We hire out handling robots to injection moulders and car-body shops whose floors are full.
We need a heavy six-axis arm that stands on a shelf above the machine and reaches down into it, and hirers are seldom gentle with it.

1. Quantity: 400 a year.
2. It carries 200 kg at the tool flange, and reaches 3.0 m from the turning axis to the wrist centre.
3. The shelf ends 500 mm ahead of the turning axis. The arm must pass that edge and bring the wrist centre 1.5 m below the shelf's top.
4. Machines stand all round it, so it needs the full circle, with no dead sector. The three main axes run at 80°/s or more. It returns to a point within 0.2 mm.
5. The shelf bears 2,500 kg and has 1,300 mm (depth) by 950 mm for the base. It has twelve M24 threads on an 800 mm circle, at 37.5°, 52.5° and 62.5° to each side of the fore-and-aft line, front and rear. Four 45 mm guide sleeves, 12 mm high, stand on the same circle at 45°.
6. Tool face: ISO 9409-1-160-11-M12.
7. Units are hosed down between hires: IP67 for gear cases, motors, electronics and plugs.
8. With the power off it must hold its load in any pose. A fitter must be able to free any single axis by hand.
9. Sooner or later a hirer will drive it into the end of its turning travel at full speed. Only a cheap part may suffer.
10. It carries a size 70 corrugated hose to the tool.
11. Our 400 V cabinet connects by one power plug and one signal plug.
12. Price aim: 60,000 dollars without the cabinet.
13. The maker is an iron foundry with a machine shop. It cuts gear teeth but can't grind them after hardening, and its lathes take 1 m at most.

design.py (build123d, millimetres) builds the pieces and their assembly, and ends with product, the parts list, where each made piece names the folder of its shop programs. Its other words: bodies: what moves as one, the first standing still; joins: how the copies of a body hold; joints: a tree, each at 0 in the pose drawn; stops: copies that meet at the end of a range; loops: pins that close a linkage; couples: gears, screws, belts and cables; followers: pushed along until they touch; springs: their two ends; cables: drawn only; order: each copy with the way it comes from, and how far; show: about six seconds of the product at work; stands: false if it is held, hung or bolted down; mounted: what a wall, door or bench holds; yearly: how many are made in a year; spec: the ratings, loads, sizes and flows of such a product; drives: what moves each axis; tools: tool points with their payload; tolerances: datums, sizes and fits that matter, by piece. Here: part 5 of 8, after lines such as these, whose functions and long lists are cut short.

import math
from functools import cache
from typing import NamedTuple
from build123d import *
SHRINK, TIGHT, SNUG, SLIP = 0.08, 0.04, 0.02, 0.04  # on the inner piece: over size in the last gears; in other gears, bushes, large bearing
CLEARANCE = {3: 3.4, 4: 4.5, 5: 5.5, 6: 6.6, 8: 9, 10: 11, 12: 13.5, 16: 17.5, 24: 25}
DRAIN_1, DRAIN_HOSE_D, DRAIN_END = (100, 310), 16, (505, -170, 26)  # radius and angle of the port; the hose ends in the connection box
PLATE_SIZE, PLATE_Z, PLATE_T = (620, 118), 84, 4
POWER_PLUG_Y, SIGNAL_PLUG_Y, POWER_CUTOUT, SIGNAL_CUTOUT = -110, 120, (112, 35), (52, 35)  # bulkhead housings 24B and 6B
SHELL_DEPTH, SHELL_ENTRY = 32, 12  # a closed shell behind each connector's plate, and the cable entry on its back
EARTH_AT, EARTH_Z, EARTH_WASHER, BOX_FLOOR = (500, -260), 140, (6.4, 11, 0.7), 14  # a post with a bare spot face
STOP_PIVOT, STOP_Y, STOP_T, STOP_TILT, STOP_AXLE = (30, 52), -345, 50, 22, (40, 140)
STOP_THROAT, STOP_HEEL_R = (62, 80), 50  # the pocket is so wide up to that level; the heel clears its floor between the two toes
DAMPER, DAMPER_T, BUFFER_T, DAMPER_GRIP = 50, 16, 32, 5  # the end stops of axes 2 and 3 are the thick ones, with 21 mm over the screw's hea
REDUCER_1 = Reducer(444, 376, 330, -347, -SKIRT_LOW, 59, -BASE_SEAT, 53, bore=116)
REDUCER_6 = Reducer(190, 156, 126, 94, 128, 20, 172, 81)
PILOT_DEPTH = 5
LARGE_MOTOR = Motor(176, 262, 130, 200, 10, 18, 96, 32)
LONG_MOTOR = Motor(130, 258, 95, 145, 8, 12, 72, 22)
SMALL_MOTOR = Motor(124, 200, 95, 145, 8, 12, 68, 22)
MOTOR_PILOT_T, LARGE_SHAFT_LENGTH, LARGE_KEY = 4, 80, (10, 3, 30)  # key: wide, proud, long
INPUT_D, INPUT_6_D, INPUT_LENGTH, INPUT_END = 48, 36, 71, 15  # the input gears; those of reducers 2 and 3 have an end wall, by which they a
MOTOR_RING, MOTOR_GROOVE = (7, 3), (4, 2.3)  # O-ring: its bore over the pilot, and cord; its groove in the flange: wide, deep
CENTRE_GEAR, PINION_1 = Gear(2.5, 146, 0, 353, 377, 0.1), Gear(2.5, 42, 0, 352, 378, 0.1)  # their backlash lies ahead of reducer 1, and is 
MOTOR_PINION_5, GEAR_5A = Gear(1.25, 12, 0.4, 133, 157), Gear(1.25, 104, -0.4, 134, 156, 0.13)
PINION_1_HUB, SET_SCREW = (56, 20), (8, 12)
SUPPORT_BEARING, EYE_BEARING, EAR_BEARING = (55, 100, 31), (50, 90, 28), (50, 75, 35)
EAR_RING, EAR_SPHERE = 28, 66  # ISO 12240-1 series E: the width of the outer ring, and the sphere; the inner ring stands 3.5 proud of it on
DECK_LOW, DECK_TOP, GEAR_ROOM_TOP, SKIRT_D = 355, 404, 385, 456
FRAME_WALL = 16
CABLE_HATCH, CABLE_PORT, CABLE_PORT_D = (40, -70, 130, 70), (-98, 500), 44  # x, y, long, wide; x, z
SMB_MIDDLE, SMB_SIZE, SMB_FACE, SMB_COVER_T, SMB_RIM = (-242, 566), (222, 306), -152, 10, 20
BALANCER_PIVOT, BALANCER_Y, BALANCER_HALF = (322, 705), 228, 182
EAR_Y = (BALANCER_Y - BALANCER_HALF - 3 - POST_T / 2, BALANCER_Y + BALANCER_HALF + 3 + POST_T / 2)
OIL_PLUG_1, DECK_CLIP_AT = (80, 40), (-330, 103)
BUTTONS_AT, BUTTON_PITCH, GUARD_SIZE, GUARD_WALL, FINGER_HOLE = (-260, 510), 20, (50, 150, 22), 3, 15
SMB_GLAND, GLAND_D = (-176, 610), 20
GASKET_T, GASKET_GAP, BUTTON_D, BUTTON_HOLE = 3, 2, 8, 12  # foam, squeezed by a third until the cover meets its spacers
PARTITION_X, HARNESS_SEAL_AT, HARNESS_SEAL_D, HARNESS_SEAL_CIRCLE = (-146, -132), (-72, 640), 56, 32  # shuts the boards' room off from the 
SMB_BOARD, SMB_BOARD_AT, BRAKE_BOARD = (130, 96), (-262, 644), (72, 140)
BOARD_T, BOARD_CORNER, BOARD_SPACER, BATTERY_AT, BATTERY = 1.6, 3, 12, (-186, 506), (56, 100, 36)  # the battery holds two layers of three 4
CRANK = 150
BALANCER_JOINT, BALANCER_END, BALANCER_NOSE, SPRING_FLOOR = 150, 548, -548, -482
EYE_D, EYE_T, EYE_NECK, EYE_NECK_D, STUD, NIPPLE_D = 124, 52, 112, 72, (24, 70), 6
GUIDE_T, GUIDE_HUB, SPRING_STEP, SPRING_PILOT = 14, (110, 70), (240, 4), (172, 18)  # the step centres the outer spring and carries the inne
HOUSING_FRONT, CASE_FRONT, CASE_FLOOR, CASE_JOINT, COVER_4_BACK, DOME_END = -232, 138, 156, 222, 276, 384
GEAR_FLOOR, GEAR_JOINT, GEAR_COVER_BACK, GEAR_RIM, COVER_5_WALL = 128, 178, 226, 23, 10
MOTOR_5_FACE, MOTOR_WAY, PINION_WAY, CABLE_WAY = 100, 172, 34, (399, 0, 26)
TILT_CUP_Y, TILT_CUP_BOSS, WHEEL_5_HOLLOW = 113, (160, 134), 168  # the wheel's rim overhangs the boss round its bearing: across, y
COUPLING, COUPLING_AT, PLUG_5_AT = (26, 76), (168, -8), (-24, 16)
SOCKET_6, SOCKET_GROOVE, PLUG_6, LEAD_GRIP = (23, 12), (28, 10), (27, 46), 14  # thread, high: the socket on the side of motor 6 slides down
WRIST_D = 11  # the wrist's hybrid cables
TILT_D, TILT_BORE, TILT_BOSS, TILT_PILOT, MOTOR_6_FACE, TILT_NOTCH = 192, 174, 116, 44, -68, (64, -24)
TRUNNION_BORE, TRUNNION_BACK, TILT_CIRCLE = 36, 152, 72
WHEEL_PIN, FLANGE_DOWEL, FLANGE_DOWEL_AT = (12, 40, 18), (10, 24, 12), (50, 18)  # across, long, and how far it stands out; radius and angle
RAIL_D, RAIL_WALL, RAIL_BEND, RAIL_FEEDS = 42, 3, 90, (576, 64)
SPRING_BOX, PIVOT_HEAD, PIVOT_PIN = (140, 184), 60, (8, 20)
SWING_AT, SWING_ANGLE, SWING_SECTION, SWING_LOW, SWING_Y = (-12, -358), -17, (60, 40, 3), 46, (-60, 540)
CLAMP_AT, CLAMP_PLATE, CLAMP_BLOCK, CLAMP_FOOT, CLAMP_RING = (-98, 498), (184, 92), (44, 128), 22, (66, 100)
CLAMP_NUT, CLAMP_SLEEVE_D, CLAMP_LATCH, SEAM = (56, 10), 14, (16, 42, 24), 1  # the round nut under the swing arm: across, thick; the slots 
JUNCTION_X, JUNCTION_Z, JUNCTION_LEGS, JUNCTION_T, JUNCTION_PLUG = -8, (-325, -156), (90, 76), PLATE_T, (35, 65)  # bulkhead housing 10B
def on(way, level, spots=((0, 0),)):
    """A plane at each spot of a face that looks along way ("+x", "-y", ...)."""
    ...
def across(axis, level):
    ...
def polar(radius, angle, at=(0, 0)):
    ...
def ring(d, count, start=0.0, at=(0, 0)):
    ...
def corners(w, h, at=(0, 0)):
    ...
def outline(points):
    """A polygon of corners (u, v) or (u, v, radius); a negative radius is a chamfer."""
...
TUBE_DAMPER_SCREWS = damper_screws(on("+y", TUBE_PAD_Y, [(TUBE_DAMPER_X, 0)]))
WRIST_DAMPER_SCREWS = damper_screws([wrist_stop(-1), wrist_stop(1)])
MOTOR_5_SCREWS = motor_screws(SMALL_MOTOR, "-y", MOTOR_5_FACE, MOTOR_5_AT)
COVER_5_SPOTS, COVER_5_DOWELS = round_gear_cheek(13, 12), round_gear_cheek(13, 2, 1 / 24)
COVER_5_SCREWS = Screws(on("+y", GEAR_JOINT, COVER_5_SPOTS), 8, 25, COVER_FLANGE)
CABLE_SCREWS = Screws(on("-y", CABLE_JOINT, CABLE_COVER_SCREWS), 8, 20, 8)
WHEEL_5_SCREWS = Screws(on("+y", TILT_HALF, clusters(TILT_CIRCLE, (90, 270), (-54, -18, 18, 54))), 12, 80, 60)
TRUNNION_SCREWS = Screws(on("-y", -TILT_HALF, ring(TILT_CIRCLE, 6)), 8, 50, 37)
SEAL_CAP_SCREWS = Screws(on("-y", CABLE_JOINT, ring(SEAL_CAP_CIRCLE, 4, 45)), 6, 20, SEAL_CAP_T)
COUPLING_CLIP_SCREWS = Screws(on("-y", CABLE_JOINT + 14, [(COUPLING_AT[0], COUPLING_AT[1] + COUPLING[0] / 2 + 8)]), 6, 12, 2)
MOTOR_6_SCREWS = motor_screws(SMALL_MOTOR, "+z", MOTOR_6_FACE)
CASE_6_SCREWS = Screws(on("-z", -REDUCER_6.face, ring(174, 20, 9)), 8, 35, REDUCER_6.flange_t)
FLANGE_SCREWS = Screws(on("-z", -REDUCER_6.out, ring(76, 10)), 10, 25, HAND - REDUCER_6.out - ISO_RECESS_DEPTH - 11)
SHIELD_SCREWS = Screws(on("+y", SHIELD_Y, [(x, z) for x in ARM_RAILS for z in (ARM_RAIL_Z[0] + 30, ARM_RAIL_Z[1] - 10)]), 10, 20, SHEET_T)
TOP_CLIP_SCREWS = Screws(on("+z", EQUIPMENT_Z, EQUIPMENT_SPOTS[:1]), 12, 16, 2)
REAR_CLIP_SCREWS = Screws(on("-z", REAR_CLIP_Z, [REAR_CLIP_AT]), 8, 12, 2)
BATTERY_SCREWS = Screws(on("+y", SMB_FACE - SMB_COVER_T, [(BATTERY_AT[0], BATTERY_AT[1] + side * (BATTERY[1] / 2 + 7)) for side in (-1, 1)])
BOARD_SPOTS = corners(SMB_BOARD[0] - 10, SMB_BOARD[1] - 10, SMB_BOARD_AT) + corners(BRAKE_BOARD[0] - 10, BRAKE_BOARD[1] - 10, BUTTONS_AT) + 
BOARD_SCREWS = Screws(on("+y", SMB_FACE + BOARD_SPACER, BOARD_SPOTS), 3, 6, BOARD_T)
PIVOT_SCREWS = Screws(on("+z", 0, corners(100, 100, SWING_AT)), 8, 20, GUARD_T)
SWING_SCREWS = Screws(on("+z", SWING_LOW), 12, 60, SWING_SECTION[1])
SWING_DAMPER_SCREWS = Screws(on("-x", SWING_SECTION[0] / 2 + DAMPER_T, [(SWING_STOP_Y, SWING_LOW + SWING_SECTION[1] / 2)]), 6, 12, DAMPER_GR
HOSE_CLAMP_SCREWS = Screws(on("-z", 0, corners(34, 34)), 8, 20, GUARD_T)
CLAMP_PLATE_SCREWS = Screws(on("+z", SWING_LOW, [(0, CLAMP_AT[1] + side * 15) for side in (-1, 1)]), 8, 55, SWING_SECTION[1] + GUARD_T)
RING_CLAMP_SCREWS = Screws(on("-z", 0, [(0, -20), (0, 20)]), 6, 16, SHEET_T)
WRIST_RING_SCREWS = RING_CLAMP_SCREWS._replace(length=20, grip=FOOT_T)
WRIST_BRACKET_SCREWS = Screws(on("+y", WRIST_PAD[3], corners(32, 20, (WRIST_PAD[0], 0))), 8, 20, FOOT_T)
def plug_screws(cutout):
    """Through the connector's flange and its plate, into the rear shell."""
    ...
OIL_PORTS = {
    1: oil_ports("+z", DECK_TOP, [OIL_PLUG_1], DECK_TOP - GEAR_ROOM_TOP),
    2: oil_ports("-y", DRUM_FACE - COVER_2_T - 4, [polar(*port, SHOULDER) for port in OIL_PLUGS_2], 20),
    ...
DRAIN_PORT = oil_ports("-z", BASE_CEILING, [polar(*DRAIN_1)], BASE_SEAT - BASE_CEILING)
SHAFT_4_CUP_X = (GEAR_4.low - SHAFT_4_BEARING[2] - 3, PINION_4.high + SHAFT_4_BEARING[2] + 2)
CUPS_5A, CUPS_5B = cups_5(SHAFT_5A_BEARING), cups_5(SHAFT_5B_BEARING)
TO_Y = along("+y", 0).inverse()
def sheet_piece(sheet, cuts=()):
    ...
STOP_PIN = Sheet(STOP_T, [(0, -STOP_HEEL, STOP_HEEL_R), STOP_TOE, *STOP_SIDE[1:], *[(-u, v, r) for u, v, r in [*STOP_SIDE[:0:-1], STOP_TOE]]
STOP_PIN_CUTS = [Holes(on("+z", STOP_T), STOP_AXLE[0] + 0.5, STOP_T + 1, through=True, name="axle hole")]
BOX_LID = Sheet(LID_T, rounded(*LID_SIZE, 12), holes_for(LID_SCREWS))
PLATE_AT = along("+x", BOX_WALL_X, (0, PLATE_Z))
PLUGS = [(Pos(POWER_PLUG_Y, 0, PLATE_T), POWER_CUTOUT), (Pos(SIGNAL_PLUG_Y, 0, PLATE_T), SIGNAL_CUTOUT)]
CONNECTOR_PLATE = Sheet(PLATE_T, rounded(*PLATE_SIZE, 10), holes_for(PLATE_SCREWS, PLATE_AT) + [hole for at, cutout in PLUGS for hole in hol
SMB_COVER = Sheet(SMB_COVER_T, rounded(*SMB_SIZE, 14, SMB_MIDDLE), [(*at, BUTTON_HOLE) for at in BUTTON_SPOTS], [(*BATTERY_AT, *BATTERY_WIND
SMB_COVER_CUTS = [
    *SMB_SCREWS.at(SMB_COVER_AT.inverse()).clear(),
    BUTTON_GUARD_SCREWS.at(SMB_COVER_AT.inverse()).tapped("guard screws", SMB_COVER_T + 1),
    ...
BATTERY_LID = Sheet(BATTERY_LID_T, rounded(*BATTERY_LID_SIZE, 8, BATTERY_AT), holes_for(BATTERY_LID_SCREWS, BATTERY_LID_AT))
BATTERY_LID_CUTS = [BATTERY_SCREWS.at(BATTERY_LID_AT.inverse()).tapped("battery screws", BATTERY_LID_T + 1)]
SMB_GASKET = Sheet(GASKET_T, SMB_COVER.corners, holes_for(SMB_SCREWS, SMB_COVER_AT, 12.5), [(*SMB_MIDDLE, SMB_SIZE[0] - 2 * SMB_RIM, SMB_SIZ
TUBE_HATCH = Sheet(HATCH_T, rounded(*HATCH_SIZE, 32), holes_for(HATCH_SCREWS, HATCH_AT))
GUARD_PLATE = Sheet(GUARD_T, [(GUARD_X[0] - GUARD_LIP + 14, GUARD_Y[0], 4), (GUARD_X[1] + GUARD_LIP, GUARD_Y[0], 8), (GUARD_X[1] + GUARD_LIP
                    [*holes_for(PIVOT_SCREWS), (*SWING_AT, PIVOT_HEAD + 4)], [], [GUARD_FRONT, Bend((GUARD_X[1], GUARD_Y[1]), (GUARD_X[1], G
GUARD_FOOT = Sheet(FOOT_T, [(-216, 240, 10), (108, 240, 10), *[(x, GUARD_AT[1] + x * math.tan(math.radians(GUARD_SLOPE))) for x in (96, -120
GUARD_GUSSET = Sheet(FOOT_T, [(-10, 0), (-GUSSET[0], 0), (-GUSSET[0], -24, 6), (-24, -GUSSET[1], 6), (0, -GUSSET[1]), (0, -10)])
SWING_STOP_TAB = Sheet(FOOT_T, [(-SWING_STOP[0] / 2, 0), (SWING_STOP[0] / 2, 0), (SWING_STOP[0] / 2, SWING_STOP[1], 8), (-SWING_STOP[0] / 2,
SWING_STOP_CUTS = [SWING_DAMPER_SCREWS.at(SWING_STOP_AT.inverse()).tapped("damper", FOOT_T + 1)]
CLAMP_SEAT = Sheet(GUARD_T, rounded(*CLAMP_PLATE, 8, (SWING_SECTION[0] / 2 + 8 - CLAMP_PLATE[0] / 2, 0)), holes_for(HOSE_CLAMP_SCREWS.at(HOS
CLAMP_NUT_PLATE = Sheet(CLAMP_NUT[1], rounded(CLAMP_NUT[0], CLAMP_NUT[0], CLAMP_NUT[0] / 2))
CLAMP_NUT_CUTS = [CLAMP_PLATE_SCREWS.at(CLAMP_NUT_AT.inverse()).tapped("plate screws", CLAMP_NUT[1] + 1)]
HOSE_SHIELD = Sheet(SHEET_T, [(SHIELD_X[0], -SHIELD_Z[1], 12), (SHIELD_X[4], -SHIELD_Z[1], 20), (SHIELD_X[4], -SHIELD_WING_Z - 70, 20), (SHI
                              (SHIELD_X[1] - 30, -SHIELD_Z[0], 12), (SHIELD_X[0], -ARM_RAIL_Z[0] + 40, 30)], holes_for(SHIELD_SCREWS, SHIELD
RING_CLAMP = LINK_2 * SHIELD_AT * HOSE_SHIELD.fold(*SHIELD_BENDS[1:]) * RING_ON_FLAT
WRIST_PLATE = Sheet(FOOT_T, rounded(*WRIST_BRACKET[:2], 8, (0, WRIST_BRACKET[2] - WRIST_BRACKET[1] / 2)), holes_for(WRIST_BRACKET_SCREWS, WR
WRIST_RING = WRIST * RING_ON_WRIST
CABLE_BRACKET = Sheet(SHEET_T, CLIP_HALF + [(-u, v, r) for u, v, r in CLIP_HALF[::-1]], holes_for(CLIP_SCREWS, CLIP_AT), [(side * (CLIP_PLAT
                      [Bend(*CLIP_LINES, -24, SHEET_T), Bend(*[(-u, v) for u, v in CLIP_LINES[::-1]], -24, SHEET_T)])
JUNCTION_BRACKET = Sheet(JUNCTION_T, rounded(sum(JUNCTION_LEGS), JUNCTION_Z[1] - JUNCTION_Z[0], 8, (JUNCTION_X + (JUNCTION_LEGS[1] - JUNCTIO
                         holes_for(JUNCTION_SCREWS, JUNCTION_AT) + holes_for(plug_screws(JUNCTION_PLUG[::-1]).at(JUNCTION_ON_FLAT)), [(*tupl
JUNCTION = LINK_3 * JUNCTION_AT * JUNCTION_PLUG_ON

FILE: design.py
def make_stop_pin():
    return sheet_piece(STOP_PIN, STOP_PIN_CUTS)


def make_box_lid():
    return sheet_piece(BOX_LID)


def make_connector_plate():
    return sheet_piece(CONNECTOR_PLATE)


def make_electronics_cover():
    return sheet_piece(SMB_COVER, SMB_COVER_CUTS)


def make_battery_lid():
    return sheet_piece(BATTERY_LID, BATTERY_LID_CUTS)


def make_electronics_gasket():
    return sheet_piece(SMB_GASKET)


def make_tube_hatch():
    return sheet_piece(TUBE_HATCH)


def make_guard_plate():
    return sheet_piece(GUARD_PLATE)


def make_guard_foot():
    return sheet_piece(GUARD_FOOT)


def make_guard_gusset():
    return sheet_piece(GUARD_GUSSET)


def make_swing_stop():
    return sheet_piece(SWING_STOP_TAB, SWING_STOP_CUTS)


def make_clamp_plate():
    return sheet_piece(CLAMP_SEAT)


def make_clamp_nut():
    return sheet_piece(CLAMP_NUT_PLATE, CLAMP_NUT_CUTS)


def make_hose_shield():
    return sheet_piece(HOSE_SHIELD)


def make_wrist_bracket():
    return sheet_piece(WRIST_PLATE)


def make_cable_bracket():
    return sheet_piece(CABLE_BRACKET)


def make_junction_bracket():
    return sheet_piece(JUNCTION_BRACKET)


# ======== Tubes, guard and boards
def make_guard_rail():
    with BuildPart() as rail:
        with BuildLine() as path:
            FilletPolyline((0, 0, 0), (0, RAIL_FEEDS[0] + RAIL_BEND, 0), (0, RAIL_FEEDS[0] + RAIL_BEND, -RAIL_BEND - RAIL_FEEDS[1]), radius=RAIL_BEND)
        with BuildSketch(Plane.XZ):
            Circle(RAIL_D / 2)
            Circle(RAIL_D / 2 - RAIL_WALL, mode=Mode.SUBTRACT)
        sweep(path=path.wire())
    return rail.part


SWING_ARM_CUTS = [*SWING_SCREWS.clear(), *CLAMP_PLATE_SCREWS._replace(grip=SWING_SECTION[1]).clear("plate screws"), Holes(on("-z", SWING_LOW, [(0, PIVOT_PIN[1])]), PIVOT_PIN[0] + 0.2, SWING_SECTION[2] + 2, through=True, name="drive pin")]


def make_swing_arm():
    wide, high, wall = SWING_SECTION
    with BuildPart() as arm:
        with BuildSketch(across("y", SWING_Y[1])):
            with Locations((0, SWING_LOW + high / 2)):
                RectangleRounded(wide, high, 2 * wall)
                RectangleRounded(wide - 2 * wall, high - 2 * wall, wall, mode=Mode.SUBTRACT)
        extrude(amount=SWING_Y[1] - SWING_Y[0])
        machine(SWING_ARM_CUTS)
    return arm.part


def make_button_guard():
    wide, high, tall = GUARD_SIZE
    with BuildPart() as guard:
        with BuildSketch():
            SlotOverall(high, wide, rotation=90)
        extrude(amount=tall, taper=8)
        fillet(guard.edges().group_by(Axis.Z)[-1], 8)
        with BuildSketch():
            with GridLocations(0, 90, 1, 2):
                SlotOverall(wide + 22, 14)
        extrude(amount=GUARD_WALL, taper=3)
        add(pad("z", 0, tall - GUARD_WALL, oblong(wide - 2 * GUARD_WALL, high - 2 * GUARD_WALL, wide / 2 - GUARD_WALL), (0, 8 - GUARD_WALL), 8), mode=Mode.SUBTRACT)
        with GridLocations(0, BUTTON_PITCH, 1, 6):
            Hole(FINGER_HOLE / 2)
        with GridLocations(wide + 10, 90, 2, 2):
            Hole(CLEARANCE[4] / 2)
    return guard.part


def board_holes(size, at):
    return [(u - at[0], v - at[1]) for u, v in BOARD_SPOTS if abs(u - at[0]) < size[0] / 2 and abs(v - at[1]) < size[1] / 2]


def bare_board(size, at):
    with BuildPart() as board:
        with BuildSketch():
            RectangleRounded(*size, BOARD_CORNER)
            with Locations(*board_holes(size, at)):
                Circle(1.6, mode=Mode.SUBTRACT)
        extrude(amount=BOARD_T)
    return board.part


def make_measurement_board():
    return bare_board(SMB_BOARD, SMB_BOARD_AT)


def make_brake_release_board():
    return bare_board(BRAKE_BOARD, BUTTONS_AT)


# ======== Servo motors: the face is at z = 0, the shaft points to -z and the cable leaves toward +x
def motor_levels(m):
    """Where the stator, the rear bearing, the brake, the resolver and the cover begin."""
    return [round(m.length * share) for share in (0.16, 0.6, 0.66, 0.77, 0.83)]


def motor_section(m, inset=0):
    """Square, with a flute at each corner for a screw and its driver."""
    half, flute = m.square / 2 - inset, m.circle / math.sqrt(8) - m.screw
    return outline([(i * u, j * v, r) for i, j in ((1, 1), (-1, 1), (-1, -1), (1, -1)) for u, v, r in [(half, flute - 4, 4), (flute, flute, m.screw), (flute - 4, half, 4)][:: i * j]])


def motor_bearing_size(m):
    return (m.shaft + 3, 2 * m.shaft + 8, m.shaft // 2)


def motor_housing(m):
    stator, rear, brake, _, cover = motor_levels(m)
    room, (_, outside, wide) = m.square / 2 - 8, motor_bearing_size(m)
    with BuildPart() as housing:
        add(pad("z", 0, m.flange, oblong(m.square, m.square)))
        add(rod("z", 0, m.flange, m.circle + 2 * m.screw + 5), mode=Mode.INTERSECT)
        add([pad("z", 0, cover, motor_section(m)), rod("z", -MOTOR_PILOT_T, 0, m.pilot - SLIP)])
        add([
            turned("z", [(0, -MOTOR_PILOT_T), (m.shaft / 2 + 0.2, -MOTOR_PILOT_T), (m.shaft / 2 + 0.2, 4), (outside / 2, 4), (outside / 2, 4 + wide), (room, 4 + wide), (room, rear), (outside / 2, rear), (outside / 2, brake), (room, brake), (room, cover), (0, cover)]),
            *[rod("z", 0, m.flange, CLEARANCE[m.screw], at) for at in ring(m.circle, 4, 45)],
            turned("z", corners(*MOTOR_GROOVE, ((m.pilot + sum(MOTOR_RING)) / 2, MOTOR_GROOVE[1] / 2))),
        ], mode=Mode.SUBTRACT)
    return housing.part


def motor_ring(m):
    with BuildPart() as o_ring:
        Torus((m.pilot + sum(MOTOR_RING)) / 2, MOTOR_RING[1] / 2)
    return Pos(0, 0, MOTOR_GROOVE[1] / 2) * o_ring.part


def motor_cover(m):
    cover = motor_levels(m)[4]
    with BuildPart() as piece:
        add(pad("z", cover, m.length, motor_section(m, -1), (1, 3)))
        add([
            rod("z", cover, m.length - 6, m.square - 10),
            *[rod("z", m.length - 8, m.length, 12, at) for at in ring(m.circle - 2 * m.screw - 22, 4, 45)],
            *[placed(rod("z", -10, 1, GLAND_D), place) for place in gland_places(m)],
        ], mode=Mode.SUBTRACT)
        add([rod("z", m.length - 16, m.length - 8, 15, at) for at in ring(m.circle - 2 * m.screw - 22, 4, 45)])
        add([rod("z", m.length - 8, m.length - 2, 9, at) for at in ring(m.circle - 2 * m.screw - 22, 4, 45)])
    return piece.part


def gland_places(m):
    """For the power cable and the signal cable. The wrist motors lie under cover, and have none."""
    return [along("+z", m.length, (side * 16, 0)) if m is LONG_MOTOR else along("+x", m.square / 2 + 1, (side * 16, m.length - 25)) for side in (1, -1) if m is not SMALL_MOTOR]


def motor_stator(m):
    stator, rear, *_ = motor_levels(m)
    room, gap = m.square / 2 - 8, m.rotor / 2 + 0.8
    with BuildPart() as piece:
        add(turned("z", [(gap, stator), (gap + 3, stator), (gap + 3, stator - 12, 3), (room - 4, stator - 12, 3), (room - 4, stator), (room, stator), (room, rear - 14), (room - 4, rear - 14), (room - 4, rear - 2, 3), (gap + 3, rear - 2, 3), (gap + 3, rear - 14), (gap, rear - 14)]))
    return piece.part


def annulus(inside, outside, low, high):
    with BuildPart() as piece:
        with BuildSketch(Plane.XY.offset(low)):
            Circle(outside / 2)
            Circle(inside / 2, mode=Mode.SUBTRACT)
        extrude(amount=high - low)
    return piece.part


def brake_bay(m):
    """A large motor has room for a second brake ahead of its first, which reaches into the cover. Motor 2 has both."""
    return motor_levels(m)[3] - motor_levels(m)[2] + 1 if m is LARGE_MOTOR else 0  # with a gap of 1 between the two


def motor_brake(m):
    return annulus(m.shaft + 0.4, m.square - 16, motor_levels(m)[2] + brake_bay(m), motor_levels(m)[3] + brake_bay(m))


def motor_resolver(m):
    return annulus(16.4, 54, motor_levels(m)[3] + brake_bay(m), motor_levels(m)[4] + 8 + brake_bay(m))


def motor_rotor(m, pinion=None, face_level=0):
    stator, rear, brake, resolver, cover = motor_levels(m)
    resolver, cover = resolver + brake_bay(m), cover + brake_bay(m)
    journal = motor_bearing_size(m)[0]
    end = face_level - pinion.low if pinion else -LARGE_SHAFT_LENGTH
    with BuildPart() as rotor:
        add(stepped(steps((m.shaft - SNUG, end, 4.2), (journal, 4.2, stator), (m.rotor, stator, rear - 14), (journal, rear - 14, brake - 0.2), (m.shaft, brake - 0.2, resolver - 0.2), (16, resolver - 0.2, cover + 6), chamfer=0.5)))
        if pinion:
            add(pad("z", face_level - pinion.high, end + 0.5, toothed(pinion)))
        else:
            add(pad("x", m.shaft / 2 - 3, m.shaft / 2 + LARGE_KEY[1], oblong(LARGE_KEY[0] - SLIP, LARGE_KEY[2], LARGE_KEY[0] / 2 - SLIP, (0, end + LARGE_KEY[2] / 2 + 1))))
            machine([INPUT_SCREWS.tapped("")])
    return rotor.part


def motor_bearings(m):
    journal, outside, wide = motor_bearing_size(m)
    return [Pos(0, 0, level) * annulus(journal + 0.06, outside, 0, wide) for level in (4, motor_levels(m)[1])]


# ======== Cycloidal reducers
def reducer_levels(r):
    """The carrier's back, the discs' two outer faces, and the width of a main bearing."""
    back = r.back + 8
    return back, round(back + 0.27 * (r.out - back)), round(r.out - 0.27 * (r.out - back)), round(0.15 * (r.out - back))


def crank_spots(r):
    return ring(0.6 * r.carrier + 0.28 * r.bore, 3, r.posts + 60)


def post_outlines(r, play=0):
    inner, outer, half = 0.27 * r.carrier - play, 0.44 * r.carrier + play, 25 + play / 2
    return [outline([(*polar(radius, r.posts + 120 * k + side * half), 3) for radius, side in ((inner, -1), (outer, -1), (outer, -0.33), (outer, 0.33), (outer, 1), (inner, 1), (inner, 0))]) for k in range(3)]


def reducer_case(r, holes):
    _, low, high, _ = reducer_levels(r)
    nose = r.out - PILOT_DEPTH - 4
    with BuildPart() as case:
        add(stepped(steps((r.pilot - SLIP, r.back + 10, r.face), (r.flange, r.face, r.face + r.flange_t), *[(r.pilot - 2, r.face + r.flange_t, nose)] * (nose > r.face + r.flange_t + 2)), [(r.carrier + 6, r.back + 10), (r.carrier + 6, max(nose, r.face + r.flange_t))]))
        add([rod("z", low + 1, high - 1, r.carrier / 40, at) for at in ring(r.carrier + 6, 40)])
        machine(holes)
    return case.part


def reducer_carrier(r, holes, shaft):
    back, low, high, wide = reducer_levels(r)
    journal, hollow = 0.93 * r.carrier, r.bore + 26 if r.bore else shaft + 1
    with BuildPart() as carrier:
        add([
            stepped(steps((r.carrier, back, low - wide), (journal, low - wide, low), chamfer=0.5), [(hollow, back), (hollow, low)]),
            stepped(steps((journal, high, high + wide), (r.carrier - SLIP, high + wide, r.out), chamfer=0.5), [(r.bore, high), (r.bore, r.out)] * bool(r.bore)),
            *[pad("z", low, high, post) for post in post_outlines(r)],
            # Three cranks, each with its planet wheel
            *[rod("z", r.back - 4, high, r.carrier / 8, at) for at in crank_spots(r)],
            *[rod("z", r.back - 4, back - 1, 2 * math.hypot(*at) - hollow, at) for at in crank_spots(r)],
        ])
        machine(holes)
    return carrier.part


def reducer_discs(r, shaft):
    _, low, high, _ = reducer_levels(r)
    lobe, thick = r.carrier / 160, (high - low) / 2 - 1
    tip = r.carrier / 2 + 2.6 - r.carrier / 80
    with BuildPart() as cycloid:
        with BuildSketch():
            with BuildLine():
                Spline(*[polar(tip - lobe * (k % 2), 180 * k / 39) for k in range(78)], periodic=True)
            make_face()
            add([*post_outlines(r, 2), *[disc(r.carrier / 8, at) for at in crank_spots(r)], disc(r.bore + 28 if r.bore else shaft + 4)], mode=Mode.SUBTRACT)
        extrude(amount=thick)
    return [Pos(0, 0, level) * cycloid.part for level in (low + 0.5, high - 0.5 - thick)]


def reducer_bearings(r):
    _, low, high, wide = reducer_levels(r)
    return [Pos(0, 0, level) * annulus(0.93 * r.carrier + 0.06, r.carrier + 6, 0.05, wide - 0.05) for level in (low - wide, high)]


def reducer_input(face_level):
    """The sun wheel, on a sleeve that takes the motor's keyed shaft and is drawn against its end."""
    end, keyway = face_level + LARGE_SHAFT_LENGTH, LARGE_MOTOR.shaft / 2 + LARGE_KEY[1] + 0.3
    with BuildPart() as sun:
        add(stepped(steps((INPUT_D, end + INPUT_END - INPUT_LENGTH, end + INPUT_END))))
        add([rod("z", face_level, end, LARGE_MOTOR.shaft), pad("z", face_level, end, oblong(keyway, LARGE_KEY[0], 0, (keyway / 2, 0))), rod("z", end, end + INPUT_END, CLEARANCE[INPUT_SCREWS.d])], mode=Mode.SUBTRACT)
    return sun.part


def make_input_gear_6():
    start = -MOTOR_6_FACE - MOTOR_5_FACE
    with BuildPart() as sun:
        add(rod("z", REDUCER_6.back - 4, reducer_levels(REDUCER_6)[2] - 0.2, INPUT_6_D))
        add([rod("z", REDUCER_6.back - 4, start + MOTOR_PINION_5.low + 0.5, SMALL_MOTOR.shaft + 0.6), pad("z", REDUCER_6.back - 4, start + MOTOR_PINION_5.high, toothed(MOTOR_PINION_5._replace(backlash=-MOTOR_PINION_5.backlash), 0.1))], mode=Mode.SUBTRACT)
    return sun.part


def make_centre_gear():
    back, low, *_ = reducer_levels(REDUCER_1)
    with BuildPart() as gear:
        add([pad("z", -CENTRE_GEAR.high, -CENTRE_GEAR.low, toothed(CENTRE_GEAR)), rod("z", -CENTRE_GEAR.low, low + 6, REDUCER_1.bore + 25.8), *[rod("z", a, b, REDUCER_1.bore + 27.6) for a, b in ((back - 0.9, back - 0.1), (low + 0.1, low + 6))]])
        add(rod("z", -CENTRE_GEAR.high, 0, REDUCER_1.bore), mode=Mode.SUBTRACT)
    return gear.part


CASE_1_HOLES, CASE_2_HOLES = SKIRT_SCREWS.at(CASE_1.inverse()), CASE_2_SCREWS.at(CASE_2.inverse())
CASE_3_HOLES, CASE_6_HOLES = CASE_3_SCREWS.at(TO_Y), CASE_6_SCREWS.at(CASE_1.inverse())
CARRIER_1_HOLES, CARRIER_2_HOLES = FOOT_SCREWS.at(CASE_1.inverse()), OUTPUT_2_SCREWS.at(TO_Y)
CARRIER_3_HOLES, CARRIER_6_HOLES = OUTPUT_3_SCREWS.at(along("+y", 0, ELBOW).inverse()), FLANGE_SCREWS.at(CASE_1.inverse())
CARRIER_1_DRAIN = Holes(on("+z", REDUCER_1.out, [polar(DRAIN_1[0], -DRAIN_1[1])]), 12, REDUCER_1.out - reducer_levels(REDUCER_1)[2], through=True)
CARRIER_6_DOWEL = Holes(on("+z", REDUCER_6.out, [polar(*FLANGE_DOWEL_AT)]), FLANGE_DOWEL[0], FLANGE_DOWEL[2] + 1, "flat")


# ======== Standard parts
@cache
def make_cap_screw(d, length):
    head = {3: 5.5, 4: 7, 6: 10, 8: 13, 10: 16, 12: 18, 16: 24, 24: 36}[d]
    with BuildPart() as screw:
        add(stepped([(d - 1, -length), (d, 0.5 - length), (d, 0), (head, 0), (head, 0.9 * d), (head - 0.2 * d, d)]))
        with BuildSketch(Plane.XY.offset(d)):
            RegularPolygon(0.41 * d, 6, major_radius=False)
        extrude(amount=-0.55 * d, mode=Mode.SUBTRACT)
    return screw.part


def make_set_screw():
    d, length = SET_SCREW
    with BuildPart() as screw:
        add(stepped([(0.7 * d, -length), (d, 0.15 * d - length), (d, -0.7), (d - 1.4, 0)]))
        with BuildSketch():
            RegularPolygon(d / 4, 6, major_radius=False)
        extrude(amount=-0.6 * d, mode=Mode.SUBTRACT)
    return screw.part


@cache
def make_pin(d, length):
    with BuildPart() as pin:
        Cylinder(d / 2, length, align=(Align.CENTER, Align.CENTER, Align.MIN))
        chamfer(pin.edges().filter_by(GeomType.CIRCLE), 0.8)
    return pin.part


@cache
def make_hardened_dowel(d, length):
    """At the middle of its band, m6."""
    lead, r = 2, (d + 0.01) / 2
    with BuildPart() as pin:
        with Locations((0, 0, lead)):
            Cylinder(r, length - lead, align=(Align.CENTER, Align.CENTER, Align.MIN))
        fillet(pin.edges().sort_by(Axis.Z)[-1], 0.08 * d)
        Cone(r - lead * math.tan(math.radians(15)), r, lead, align=(Align.CENTER, Align.CENTER, Align.MIN))
    return pin.part


@cache
def make_spring_pin(d, length):
    """As fitted: free, it is 0.4 larger."""
    with BuildPart() as pin:
        add(stepped([(d - 0.4, 0), (d + TIGHT, 2.5), (d + TIGHT, length - 2.5), (d - 0.4, length)], [(0.45 * d, 0), (0.45 * d, length)]))
    return pin.part


def make_circlip(groove, thick):
    with BuildPart() as circlip:
        with BuildSketch():
            Circle(groove / 2 - 0.05)
            with Locations((groove / 60, 0)):
                Circle(0.44 * groove, mode=Mode.SUBTRACT)
            with Locations([polar(0.44 * groove, side * 15) for side in (-1, 1)]):
                Circle(4.5)
                Circle(1.75, mode=Mode.SUBTRACT)
            add(sector(0.3 * groove, groove, -11, 11), mode=Mode.SUBTRACT)
        extrude(amount=thick)
    return circlip.part


@cache
def make_stud():
    with BuildPart() as stud:
        Cylinder(STUD[0] / 2, STUD[1], align=(Align.CENTER, Align.CENTER, Align.MAX))
    return stud.part


def races(size, taper):
    """Radii of the outer raceway at the cup's back and at its mouth, and the cup's width."""
    d, outside, wide = size
    return outside / 2 - (outside - d) * (0.2 if taper else 0.12), outside / 2 - (outside - d) * (0.07 if taper else 0.12), wide * (0.8 if taper else 1)


@cache
def make_outer_ring(size, taper=True):
    """Its back is at z = 0. A spherical bearing's ring carries a seal on each side of the rollers."""
    (back, mouth, wide), (d, outside, _) = races(size, taper), size
    lip = d / 2 + (outside - d) * 0.15 + 0.3
    with BuildPart() as cup:
        add(turned("z", [(back, 0), (outside / 2, 0, 1), (outside / 2, wide, 0.4), (mouth, wide)]))
        if not taper:
            add([annulus(2 * lip, 2 * back + 1, a, b) for a, b in ((0.04 * wide, 0.12 * wide - 0.1), (0.88 * wide + 0.1, 0.96 * wide))])
    return cup.part


@cache
def make_inner_ring(size, taper=True):
    """With its rollers; its back is at the bearing's width."""
    (d, outside, wide), (back, mouth, cup) = size, races(size, taper)
    land, low, high = d / 2 + (outside - d) * 0.15, 0.12 * wide, 0.76 * wide if taper else 0.88 * wide
    rollers = [(back + (mouth - back) * z / cup - 0.04, z) for z in (low, high)]
    with BuildPart() as cone:
        add(turned("z", [(d / 2, 0.04 * wide * taper, 0.4), (land, 0.04 * wide * taper), (land, low), *rollers, (land, high), (land, wide), (d / 2, wide, 1)]))
    return cone.part


def make_plain_outer_ring():
    """Of a spherical plain bearing, about the middle of its sphere."""
    with BuildPart() as outer:
        add(pad("z", -EAR_RING / 2, EAR_RING / 2, disc(EAR_BEARING[1]), (1, 1)))
        Sphere(EAR_SPHERE / 2 + SNUG, mode=Mode.SUBTRACT)
    return outer.part


def make_plain_inner_ring():
    with BuildPart() as inner:
        Sphere(EAR_SPHERE / 2)
        Cylinder(EAR_SPHERE, EAR_BEARING[2], mode=Mode.INTERSECT)
        Hole(EAR_BEARING[0] / 2)
    return inner.part


@cache
def make_lip_seal(size):
    """Its air side is at z = 0."""
    (d, outside, w), h = size, (size[1] + 2 * TIGHT - size[0]) / 2
    with BuildPart() as seal:
        add(turned("z", [(d / 2 + a * h, b * w) for a, b in ((0.93, 0), (1, 0.1), (1, 0.9), (0.93, 1), (0.75, 1), (0.72, 0.3), (0.34, 0.3), (0.36, 0.9), (0.22, 0.95), (0, 0.72), (0.2, 0.3), (0.22, 0))]))
    return seal.part


@cache
def make_oil_plug():
    with BuildPart() as plug:
        add(stepped(steps((20, -10, 0), chamfer=0.9)))
        with BuildSketch():
            RegularPolygon(5, 6, major_radius=False)
        extrude(amount=-5, mode=Mode.SUBTRACT)
    return plug.part


def make_grease_nipple():
    """Its thread points to -z."""
    with BuildPart() as nipple:
        add(turned("z", [(0, -5), (NIPPLE_D / 2, -5), (NIPPLE_D / 2, 4), (2.4, 5), (2.4, 6.5), (3.25, 8, 1.5), (1.5, 10.5), (0, 10.5)]))
        with BuildSketch(Plane.XY.offset(0.5)):
            RegularPolygon(3.5, 6, major_radius=False)
        extrude(amount=3)
        Hole(1)
    return nipple.part


def make_drain_elbow():
    """Its thread points to -z, and the hose leaves toward +x."""
    with BuildPart() as elbow:
        with BuildSketch():
            RegularPolygon(12, 6, major_radius=False)
        extrude(amount=30)
        add([rod("z", -12, 0, 20), rod("x", 0, 40, 18, (0, 20))])
        add([rod("z", -12, 24, 10), rod("x", 0, 40, 10, (0, 20))], mode=Mode.SUBTRACT)
    return elbow.part


def make_hose_plug():
    with BuildPart() as plug:
        add(stepped(steps((DRAIN_HOSE_D + 4, 0, 30), (DRAIN_HOSE_D + 8, 30, 40))))
    return plug.part


def make_motor_plug():
    """An angled socket with its plug, on the back of motor 5. The cable leaves toward +x."""
    with BuildPart() as plug:
        add([pad("z", 0, 4, oblong(28, 28, 3)), pad("z", 4, 36, disc(26), (0, 6)), pad("x", 0, 62, disc(25, (0, 22)), (0, 3))])
    return plug.part


def make_motor_socket():
    with BuildPart() as socket:
        add([pad("z", 0, 3, oblong(SOCKET_6[0] + 2, SOCKET_6[0] + 2, 3)), rod("z", 3, SOCKET_6[1], SOCKET_6[0])])
    return socket.part


def make_lead_plug():
    """A straight plug with its nut at z = 0, and a cable gland behind."""
    d, length = PLUG_6
    with BuildPart() as plug:
        add(stepped(steps((d, 0, length - 12), (d - 6, length - 12, length))))
        add(rod("z", 0, SOCKET_6[1] - 3, SOCKET_6[0]), mode=Mode.SUBTRACT)
    return plug.part


def make_lead_grommet():
    """It grips the lead in the trunnion, and is drawn over size by its own grip."""
    with BuildPart() as grommet:
        add(stepped([(TRUNNION_BORE - 1, 0), (TRUNNION_BORE + 1, 3), (TRUNNION_BORE + 1, LEAD_GRIP)], [(WRIST_D, 0), (WRIST_D, LEAD_GRIP - 4), (WRIST_D + 6, LEAD_GRIP)]))
    return grommet.part


def make_coupling():
    d, length = COUPLING
    with BuildPart() as coupling:
        add(stepped(steps((d - 8, -length / 2, 10 - length / 2), (d, 10 - length / 2, length / 2 - 10), (d - 8, length / 2 - 10, length / 2))))
    return coupling.part


def make_earth_lug():
    with BuildPart() as lug:
        add([pad("z", 0, EARTH_SCREWS.grip - EARTH_WASHER[2], belt([(0, 0, 6), (13, 0, 2.4)])), rod("x", 12, 26, 5.6, (0, 2.8))])
        add([rod("z", 0, 2, 6.4), rod("x", 12, 26, 3.6, (0, 2.8))], mode=Mode.SUBTRACT)
    return lug.part

def make_harness_seal():
    """Its collar, at z = 0, stands clear of the partition's draft. It is drawn over size by its grip."""
    wall = PARTITION_X[1] - PARTITION_X[0]
    with BuildPart() as seal:
        add(stepped([(HARNESS_SEAL_D - 1, -wall), (HARNESS_SEAL_D + 4, 3 - wall), (HARNESS_SEAL_D + 4, 0), (HARNESS_SEAL_D + 10, 0), (HARNESS_SEAL_D + 8, 4)]))
        with PolarLocations(HARNESS_SEAL_CIRCLE / 2, 6):
            Hole(4)
    return seal.part


@cache
def make_button_boot():
    """A closed cap that seals in the cover, and leaves the plunger free."""
    top = GUARD_SIZE[2] - 2
    with BuildPart() as boot:
        add(stepped([(BUTTON_HOLE - 0.4, -6), (BUTTON_HOLE + 0.6, -5), (BUTTON_HOLE + 0.6, 0), (BUTTON_HOLE + 3, 0), (BUTTON_HOLE + 2, 3), (BUTTON_D + 3, 6), (BUTTON_D + 3, top), (BUTTON_D + 1, top + 1.2)]))
        add(rod("z", -6, top + 0.2, BUTTON_D + 1.2), mode=Mode.SUBTRACT)
    return boot.part


@cache
def make_gland():
    with BuildPart() as gland:
        with BuildSketch():
            RegularPolygon(12, 6, major_radius=False)
        extrude(amount=15)
        add(turned("z", [(0, -6), (GLAND_D / 2, -6), (GLAND_D / 2, 1), (11.5, 1), (11.5, 24, 4), (0, 24)]))
        Hole(7)
    return gland.part


def make_grommet():
    bore_d, lip = CABLE_PORT_D - 5, 4
    with BuildPart() as grommet:
        add(stepped([(CABLE_PORT_D - 1, -FRAME_WALL), (CABLE_PORT_D + 2 * TIGHT, 2 - FRAME_WALL), (CABLE_PORT_D + 2 * TIGHT, 0), (CABLE_PORT_D + 10, 0), (CABLE_PORT_D + 8, lip)], [(bore_d, -FRAME_WALL), (bore_d, lip - 1), (bore_d + 2, lip)]))
    return grommet.part


@cache
def make_damper(thick=DAMPER_T):
    with BuildPart() as damper:
        with BuildSketch():
            RectangleRounded(DAMPER, DAMPER, 6)
        extrude(amount=thick)
        fillet(damper.edges().group_by(Axis.Z)[-1], 3)
        with Locations((0, 0, thick)):
            CounterBoreHole(CLEARANCE[6] / 2, 7, thick - DAMPER_GRIP)
    return damper.part


@cache
def make_key(wide, high, length):
    with BuildPart() as key:
        with BuildSketch():
            SlotOverall(length, wide)
        extrude(amount=high)
    return key.part


def make_lock_nut(d, outside, high):
    with BuildPart() as nut:
        add(stepped([(outside - 13, 0), (outside, 4), (outside, high)], [(d, 0), (d, high)]))
        with PolarLocations(outside / 2, 4):
            Box(10, 12, 2 * high, mode=Mode.SUBTRACT)
    return nut.part


@cache
def make_connector(cutout, hood):
    """A bulkhead housing with its insert and hood; the flange's underside is at z = 0."""
    with BuildPart() as connector:
        add([pad("z", 0, 4, oblong(cutout[0] + 28, cutout[1] + 8, 3)), pad("z", -24, 0, oblong(cutout[0] - 1, cutout[1] - 1, 3), (2, 0)), pad("z", 4, hood, oblong(cutout[0] + 2, cutout[1] + 5, 5), (0, 4), 3)])
        add([rod("z", 0, 4, CLEARANCE[4], tuple(m.origin)[:2]) for m in plug_screws(cutout).mouths], mode=Mode.SUBTRACT)
    return connector.part


def make_rear_shell(cutout, entries):
    """It closes a connector's terminal side, on a flat gasket behind the plate. A rubber insert in its back seals and grips each cable."""
    back = -PLATE_T - SHELL_DEPTH
    with BuildPart() as shell:
        add([pad("z", -PLATE_T, back, oblong(cutout[0] + 28, cutout[1] + 10, 4), (0, 3)), pad("z", back, back - SHELL_ENTRY, oblong(2 * max(abs(u) for u, *_ in entries) + 32, 32, 15), (0, 3))])
        add([pad("z", -PLATE_T, back + 3, oblong(cutout[0] + 4, cutout[1] + 4, 3)), *[rod("z", back + 3, back - SHELL_ENTRY, d, at) for *at, d in entries]], mode=Mode.SUBTRACT)
        machine([plug_screws(cutout).tapped("")])
    return shell.part


def make_battery():
    with BuildPart() as battery:
        add([pad("z", 0, BATTERY[2], oblong(*BATTERY[:2], 6), (0, 4)), pad("z", 0, BATTERY_SCREWS.grip, oblong(20, BATTERY[1] + 26, 5))])
        with GridLocations(0, BATTERY[1] + 14, 1, 2):
            Hole(CLEARANCE[4] / 2)
    return battery.part


@cache
def make_board_spacer():
    with BuildPart() as spacer:
        with BuildSketch():
            RegularPolygon(2.75, 6, major_radius=False)
        extrude(amount=BOARD_SPACER)
        add(rod("z", -5, 0, 3))
        add(rod("z", BOARD_SPACER - 6, BOARD_SPACER, 3), mode=Mode.SUBTRACT)
    return spacer.part


@cache
def make_push_button():
    with BuildPart() as button:
        add([pad("z", 0, 4, oblong(12, 12, 1)), pad("z", 4, BOARD_SPACER + SMB_COVER_T + GUARD_SIZE[2] - 2, disc(BUTTON_D), (0, 1))])
    return button.part


def make_cable_clip(bore, screws):
    """A rubber-lined P-clip: the screw stands at the origin, and the cables run along y."""
    t, reach = screws.grip, clip_reach(bore, screws)
    with BuildPart() as clip:
        add([rod("y", -12, 12, bore + 2 * t, (reach, bore / 2 + t)), pad("z", 0, t, oblong(reach + 12, 24, 3, (reach / 2 - 6, 0)))])
        add([rod("y", -12, 12, bore, (reach, bore / 2 + t)), rod("z", 0, t, CLEARANCE[screws.d])], mode=Mode.SUBTRACT)
    return clip.part


def clip_reach(bore, screws):
    return bore / 2 + screws.d + 2


def clip_loop(bore, screws):
    return Pos(clip_reach(bore, screws), 0, bore / 2 + screws.grip)


def make_spring_box():
    """The housing of the swing arm's return spring hangs under the guard plate."""
    wide, high = SPRING_BOX
    with BuildPart() as box:
        add(pad("z", -high, 0, oblong(wide, wide, 8)))
        add([pad("z", -high + 6, -22, oblong(wide - 8, wide - 8, 4)), rod("z", -high, 0, 30.1)], mode=Mode.SUBTRACT)
        machine([PIVOT_SCREWS.at(Pos(SWING_AT).inverse()).tapped("")._replace(kind="flat")])
    return box.part


def make_spring_shaft():
    with BuildPart() as shaft:
        add([stepped(steps((30, -SPRING_BOX[1] - 14, -SPRING_BOX[1] + 6.2), (90, -SPRING_BOX[1] + 6.2, -22.2), (30, -22.2, 0.2), (PIVOT_HEAD, 0.2, SWING_LOW))), rod("z", SWING_LOW, SWING_LOW + 4, PIVOT_PIN[0], (0, PIVOT_PIN[1]))])
        machine([SWING_SCREWS.tapped("")])
    return shaft.part


@cache
def make_tube_plug():
    wide, high, wall = SWING_SECTION
    with BuildPart() as plug:
        add([pad("z", 0, 5, oblong(wide, high, 2 * wall), (0, 2)), pad("z", -17, 0, oblong(wide - 2 * wall, high - 2 * wall, wall))])
        add(pad("z", -17, 0, oblong(wide - 4 * wall, high - 4 * wall, 1)), mode=Mode.SUBTRACT)
    return plug.part


def make_clamp_block():
    """Holds the ball that the hose runs through, along x. Its two halves meet at a seam, and are shut by a swing bolt in a slot on each side."""
    (thick, wide), (slot, high, deep) = CLAMP_BLOCK, CLAMP_LATCH
    middle = CLAMP_FOOT + wide / 2
    with BuildPart() as block:
        add([pad("x", -thick / 2, thick / 2, oblong(wide, wide, 12, (0, middle)), (3, 3)), rod("z", 0, CLAMP_FOOT + 1, 64)])
        add([
            rod("x", -thick, thick, CLAMP_RING[1], (0, middle)),
            pad("z", middle - SEAM / 2, middle + SEAM / 2, oblong(2 * thick, 2 * wide).cut(oblong(thick - 2 * SEAM, wide - 2 * SEAM)).face()),
            *[pad("z", CLAMP_FOOT + wide - high, CLAMP_FOOT + wide, oblong(slot, 2 * deep, slot / 2, (0, side * wide / 2))) for side in (-1, 1)],
        ], mode=Mode.SUBTRACT)
        add([pad("z", CLAMP_FOOT + wide - high, CLAMP_FOOT + wide - high + 10, disc(slot - 3, (0, side * (wide / 2 - 9))), (0, -1)) for side in (-1, 1)])
        machine([HOSE_CLAMP_SCREWS.tapped("")])
    return block.part


def make_clamp_ball():
    """Its nose is ribbed all round, and slit so that it grips the hose."""
    (bore_d, outside), half = CLAMP_RING, CLAMP_BLOCK[0] / 2
    with BuildPart() as ball:
        add(turned("x", [(bore_d / 2, -half - 36), (outside / 2 - 5, -half - 36, 2), *[(outside / 2 - dip, x - half) for x in (-28, -19) for x, dip in ((x, 5), (x, 8), (x + 4, 8), (x + 4, 5))], (outside / 2 - 5, -half - 10),
                         (outside / 2, -half - 4), (outside / 2, half + 4, 8), (outside / 2 - 8, half + 20, 4), (bore_d / 2, half + 20)]))
        add([placed(pad("x", -half - 36, -half - 12, oblong(2 * outside, 3)), Rot(angle, 0, 0)) for angle in (30, 90, 150)], mode=Mode.SUBTRACT)
    return ball.part


def make_ring_clamp():
    bore_d, outside = CLAMP_RING
    with BuildPart() as clamp:
        add(pad("x", -18, 18, belt([(-34, 4, 4), (34, 4, 4), (0, outside / 2 + 4, outside / 2)]), (2, 2)))
        add(rod("x", -18, 18, bore_d + 6, (0, outside / 2 + 4)), mode=Mode.SUBTRACT)
        machine([RING_CLAMP_SCREWS.tapped("")])
    return clamp.part


# ======== Assembly
def each(places, piece):
    return [place * piece for place in places]


def pairs(places, pieces):
    return [place * piece for place in places for piece in pieces]


SMB_INSIDE = SMB_FACE + BOARD_SPACER
SCREWED = {
    "Foot screw": (FOOT_SCREWS, GROUND), "Sleeve screw": (SLEEVE_SCREWS, GROUND), "Lid screw with thread lock": (LID_SCREWS, LID), "Plate screw with thread lock": (PLATE_SCREWS, GROUND), "Base damper screw": (BASE_DAMPER_SCREWS, GROUND),
    "Earth screw": (EARTH_SCREWS, GROUND), "Base clip screw with thread lock": (BASE_CLIP_SCREWS, GROUND), "Deck clip screw with thread lock": (DECK_CLIP_SCREWS, GROUND),
    "Power connector screw": (plug_screws(POWER_CUTOUT), PLATE_AT * PLUGS[0][0]), "Signal connector screw": (plug_screws(SIGNAL_CUTOUT), PLATE_AT * PLUGS[1][0]),
    "Reducer 1 case screw": (SKIRT_SCREWS, GROUND), "Motor 1 screw": (MOTOR_1_SCREWS, GROUND), "Reducer 2 case screw": (CASE_2_SCREWS, GROUND), "Shoulder cover screw": (COVER_2_SCREWS, GROUND),
    "Motor 2 screw with thread sealant": (MOTOR_2_SCREWS, GROUND), "Support shaft screw": (SUPPORT_SCREWS, GROUND), "Ear screw": (EAR_SCREWS, GROUND), "Electronics cover screw": (SMB_SCREWS, GROUND),
    "Button guard screw with thread lock": (BUTTON_GUARD_SCREWS, GROUND), "Battery screw with thread lock": (BATTERY_SCREWS, GROUND), "Battery lid screw with thread sealant": (BATTERY_LID_SCREWS, GROUND), "Board screw with thread lock": (BOARD_SCREWS, GROUND),
    "Reducer 2 output screw": (OUTPUT_2_SCREWS, LINK_2), "Crank pin screw": (PIN_SCREWS, LINK_2), "Arm damper screw": (ARM_DAMPER_SCREWS, LINK_2), "Reducer 3 output screw": (OUTPUT_3_SCREWS, LINK_2),
    "Shield screw with thread lock": (SHIELD_SCREWS, LINK_2), "Ring clamp screw with thread lock": (RING_CLAMP_SCREWS, RING_CLAMP), "Foot clip screw with thread lock": (FOOT_CLIP_SCREWS, LINK_2), "Elbow clip screw with thread lock": (ELBOW_CLIP_SCREWS, LINK_2),
    "Balancer screw": (BALANCER_SCREWS, BALANCER), "Balancer cap screw": (CAP_SCREWS, BALANCER), "Cable bracket screw with thread lock": (CLIP_SCREWS, BALANCER), "Piston screw with thread lock": (PISTON_SCREWS, BALANCER),
    "Guide tube screw with thread lock": (GUIDE_TUBE_SCREWS, BALANCER), "Reducer 2 input screw with thread lock": (INPUT_SCREWS, MOTOR_2), "Reducer 3 input screw with thread lock": (INPUT_SCREWS, MOTOR_3),
    "Reducer 3 case screw": (CASE_3_SCREWS, LINK_3), "Motor 3 screw with thread sealant": (MOTOR_3_SCREWS, LINK_3), "Motor 4 screw": (MOTOR_4_SCREWS, LINK_3), "Arm gear cover screw": (COVER_4_SCREWS, LINK_3),
    "Dome screw": (DOME_SCREWS, LINK_3), "Guard foot screw with thread lock": (FOOT_PLATE_SCREWS, LINK_3), "Junction bracket screw with thread lock": (JUNCTION_SCREWS, LINK_3), "Junction connector screw": (plug_screws(JUNCTION_PLUG[::-1]), JUNCTION),
    "Top clip screw with thread lock": (TOP_CLIP_SCREWS, LINK_3), "Rear clip screw with thread lock": (REAR_CLIP_SCREWS, LINK_3), "Spring box screw with thread lock": (PIVOT_SCREWS, GUARD), "Swing damper screw": (SWING_DAMPER_SCREWS, SWING),
    "Swing arm screw": (SWING_SCREWS, SWING), "Hose clamp screw with thread lock": (HOSE_CLAMP_SCREWS, HOSE_CLAMP), "Clamp plate screw with thread lock": (CLAMP_PLATE_SCREWS, SWING),
    "Wrist screw": (WRIST_SCREWS, LINK_4), "Hatch screw with thread lock": (HATCH_SCREWS, LINK_4), "Motor 5 screw": (MOTOR_5_SCREWS, WRIST), "Wrist gear cover screw": (COVER_5_SCREWS, WRIST), "Cable cover screw": (CABLE_SCREWS, WRIST),
    "Tube damper screw": (TUBE_DAMPER_SCREWS, LINK_4), "Wrist damper screw": (WRIST_DAMPER_SCREWS, WRIST), "Seal cap screw": (SEAL_CAP_SCREWS, WRIST), "Coupling clip screw with thread lock": (COUPLING_CLIP_SCREWS, WRIST),
    "Wrist bracket screw with thread lock": (WRIST_BRACKET_SCREWS, WRIST), "Wrist ring screw with thread lock": (WRIST_RING_SCREWS, WRIST_RING),
    "Wheel screw": (WHEEL_5_SCREWS, LINK_5), "Trunnion screw": (TRUNNION_SCREWS, LINK_5), "Motor 6 screw with thread sealant": (MOTOR_6_SCREWS, LINK_5), "Reducer 6 case screw": (CASE_6_SCREWS, LINK_5), "Flange screw with thread lock": (FLANGE_SCREWS, LINK_5),
}
LARGE_MOTORS, SMALL_MOTORS = [MOTOR_1, MOTOR_2, MOTOR_3], [MOTOR_5, MOTOR_6]
SHAFT_4_BEARINGS = [SHAFT_4 * along("+z", SHAFT_4_CUP_X[0]), SHAFT_4 * along("-z", SHAFT_4_CUP_X[1])]
SHAFT_5A_BEARINGS, SHAFT_5B_BEARINGS = ([shaft * along(way, level) for way, level in zip(("+z", "-z"), cups)] for shaft, cups in ((SHAFT_5A, CUPS_5A), (SHAFT_5B, CUPS_5B)))
TILT_BEARINGS = [WRIST * along("+y", TILT_CUP_Y), WRIST * along("-y", -TILT_CUP_Y)]
EAR_PLACES = [Pos(BALANCER_PIVOT[0], y, BALANCER_PIVOT[1]) * Rot(turn, 0, 0) for y, turn in zip(EAR_Y, (0, 180))]
EYE_AT, GUIDE_Z = BALANCER * Pos(0, 0, -ROD_OUT), SPRING_FLOOR + SPRING_LENGTH + GUIDE_T / 2
SPRING_PLACES = [BALANCER * Pos(0, 0, z) for z in (SPRING_FLOOR, GUIDE_Z + GUIDE_T / 2)]
CRANK_AT, TUBE_GEARS = LINK_2 * along("+y", 0, (CRANK, 0)), LINK_4 * along("+x", 0, turn=90)
OIL_PLUGS = [link * mouth.location for ports, link in zip(OIL_PORTS.values(), (GROUND, GROUND, LINK_3, LINK_3, WRIST, LINK_5)) for mouth in ports.mouths]
GLANDS = [*pairs(LARGE_MOTORS, gland_places(LARGE_MOTOR)), *pairs([MOTOR_4], gland_places(LONG_MOTOR)), along("-y", SMB_FACE - SMB_COVER_T, SMB_GLAND)]
BUFFERS = ARM_DAMPER_SCREWS.at(LINK_2).mouths[:4]
DAMPERS = [*BASE_DAMPER_SCREWS.mouths, ARM_DAMPER_SCREWS.at(LINK_2).mouths[4], *SWING_DAMPER_SCREWS.at(SWING).mouths, *TUBE_DAMPER_SCREWS.at(LINK_4).mouths, *WRIST_DAMPER_SCREWS.at(WRIST).mouths]
BUFFERS, DAMPERS = ([mouth.location for mouth in mouths] for mouths in (BUFFERS, DAMPERS))
DOWELS = [*[LINK_3 * along("+x", CASE_JOINT - 12, at) for at in COVER_4_DOWELS], *[WRIST * along("+y", GEAR_JOINT - 12, at) for at in COVER_5_DOWELS]]
TOP_CLIP, REAR_CLIP = LINK_3 * TOP_CLIP_SCREWS.mouths[0].location, LINK_3 * REAR_CLIP_SCREWS.mouths[0].location * Rot(0, 0, 90)
DECK_CLIP, EARTH_LUG, HARNESS_SEAL = along("+z", DECK_TOP, DECK_CLIP_AT, 90), along("+z", EARTH_Z + EARTH_WASHER[2], EARTH_AT, 60), along("-x", PARTITION_X[0] - 1, HARNESS_SEAL_AT)
BASE_CLIP, FOOT_CLIP, ELBOW_CLIP = BASE_CLIP_SCREWS.mouths[0].location * Rot(0, 0, 90), LINK_2 * FOOT_CLIP_SCREWS.mouths[0].location, LINK_2 * ELBOW_CLIP_SCREWS.mouths[0].location
COUPLING_CLIP, MOTOR_5_PLUG = WRIST * COUPLING_CLIP_SCREWS.mouths[0].location * Rot(0, 0, -90), MOTOR_5 * Pos(*PLUG_5_AT, SMALL_MOTOR.length)
COUPLING_6 = COUPLING_CLIP * clip_loop(COUPLING[0], COUPLING_CLIP_SCREWS) * Rot(90, 0, 0)
MOTOR_6_SOCKET = LINK_5 * along("-y", -SMALL_MOTOR.square / 2)
MOTOR_6_PLUG = MOTOR_6_SOCKET * Pos(0, 0, 4)
LEAD_GROMMET = MOTOR_6_PLUG * Pos(0, 0, PLUG_6[1] + 1)
DRAIN_ELBOW, HOSE_PLUG = DRAIN_PORT.mouths[0].location, Pos(DRAIN_END) * Rot(90, 0, 0)
STOP_SPACER = (STOP_THROAT[0] - STOP_T) / 2 - 2
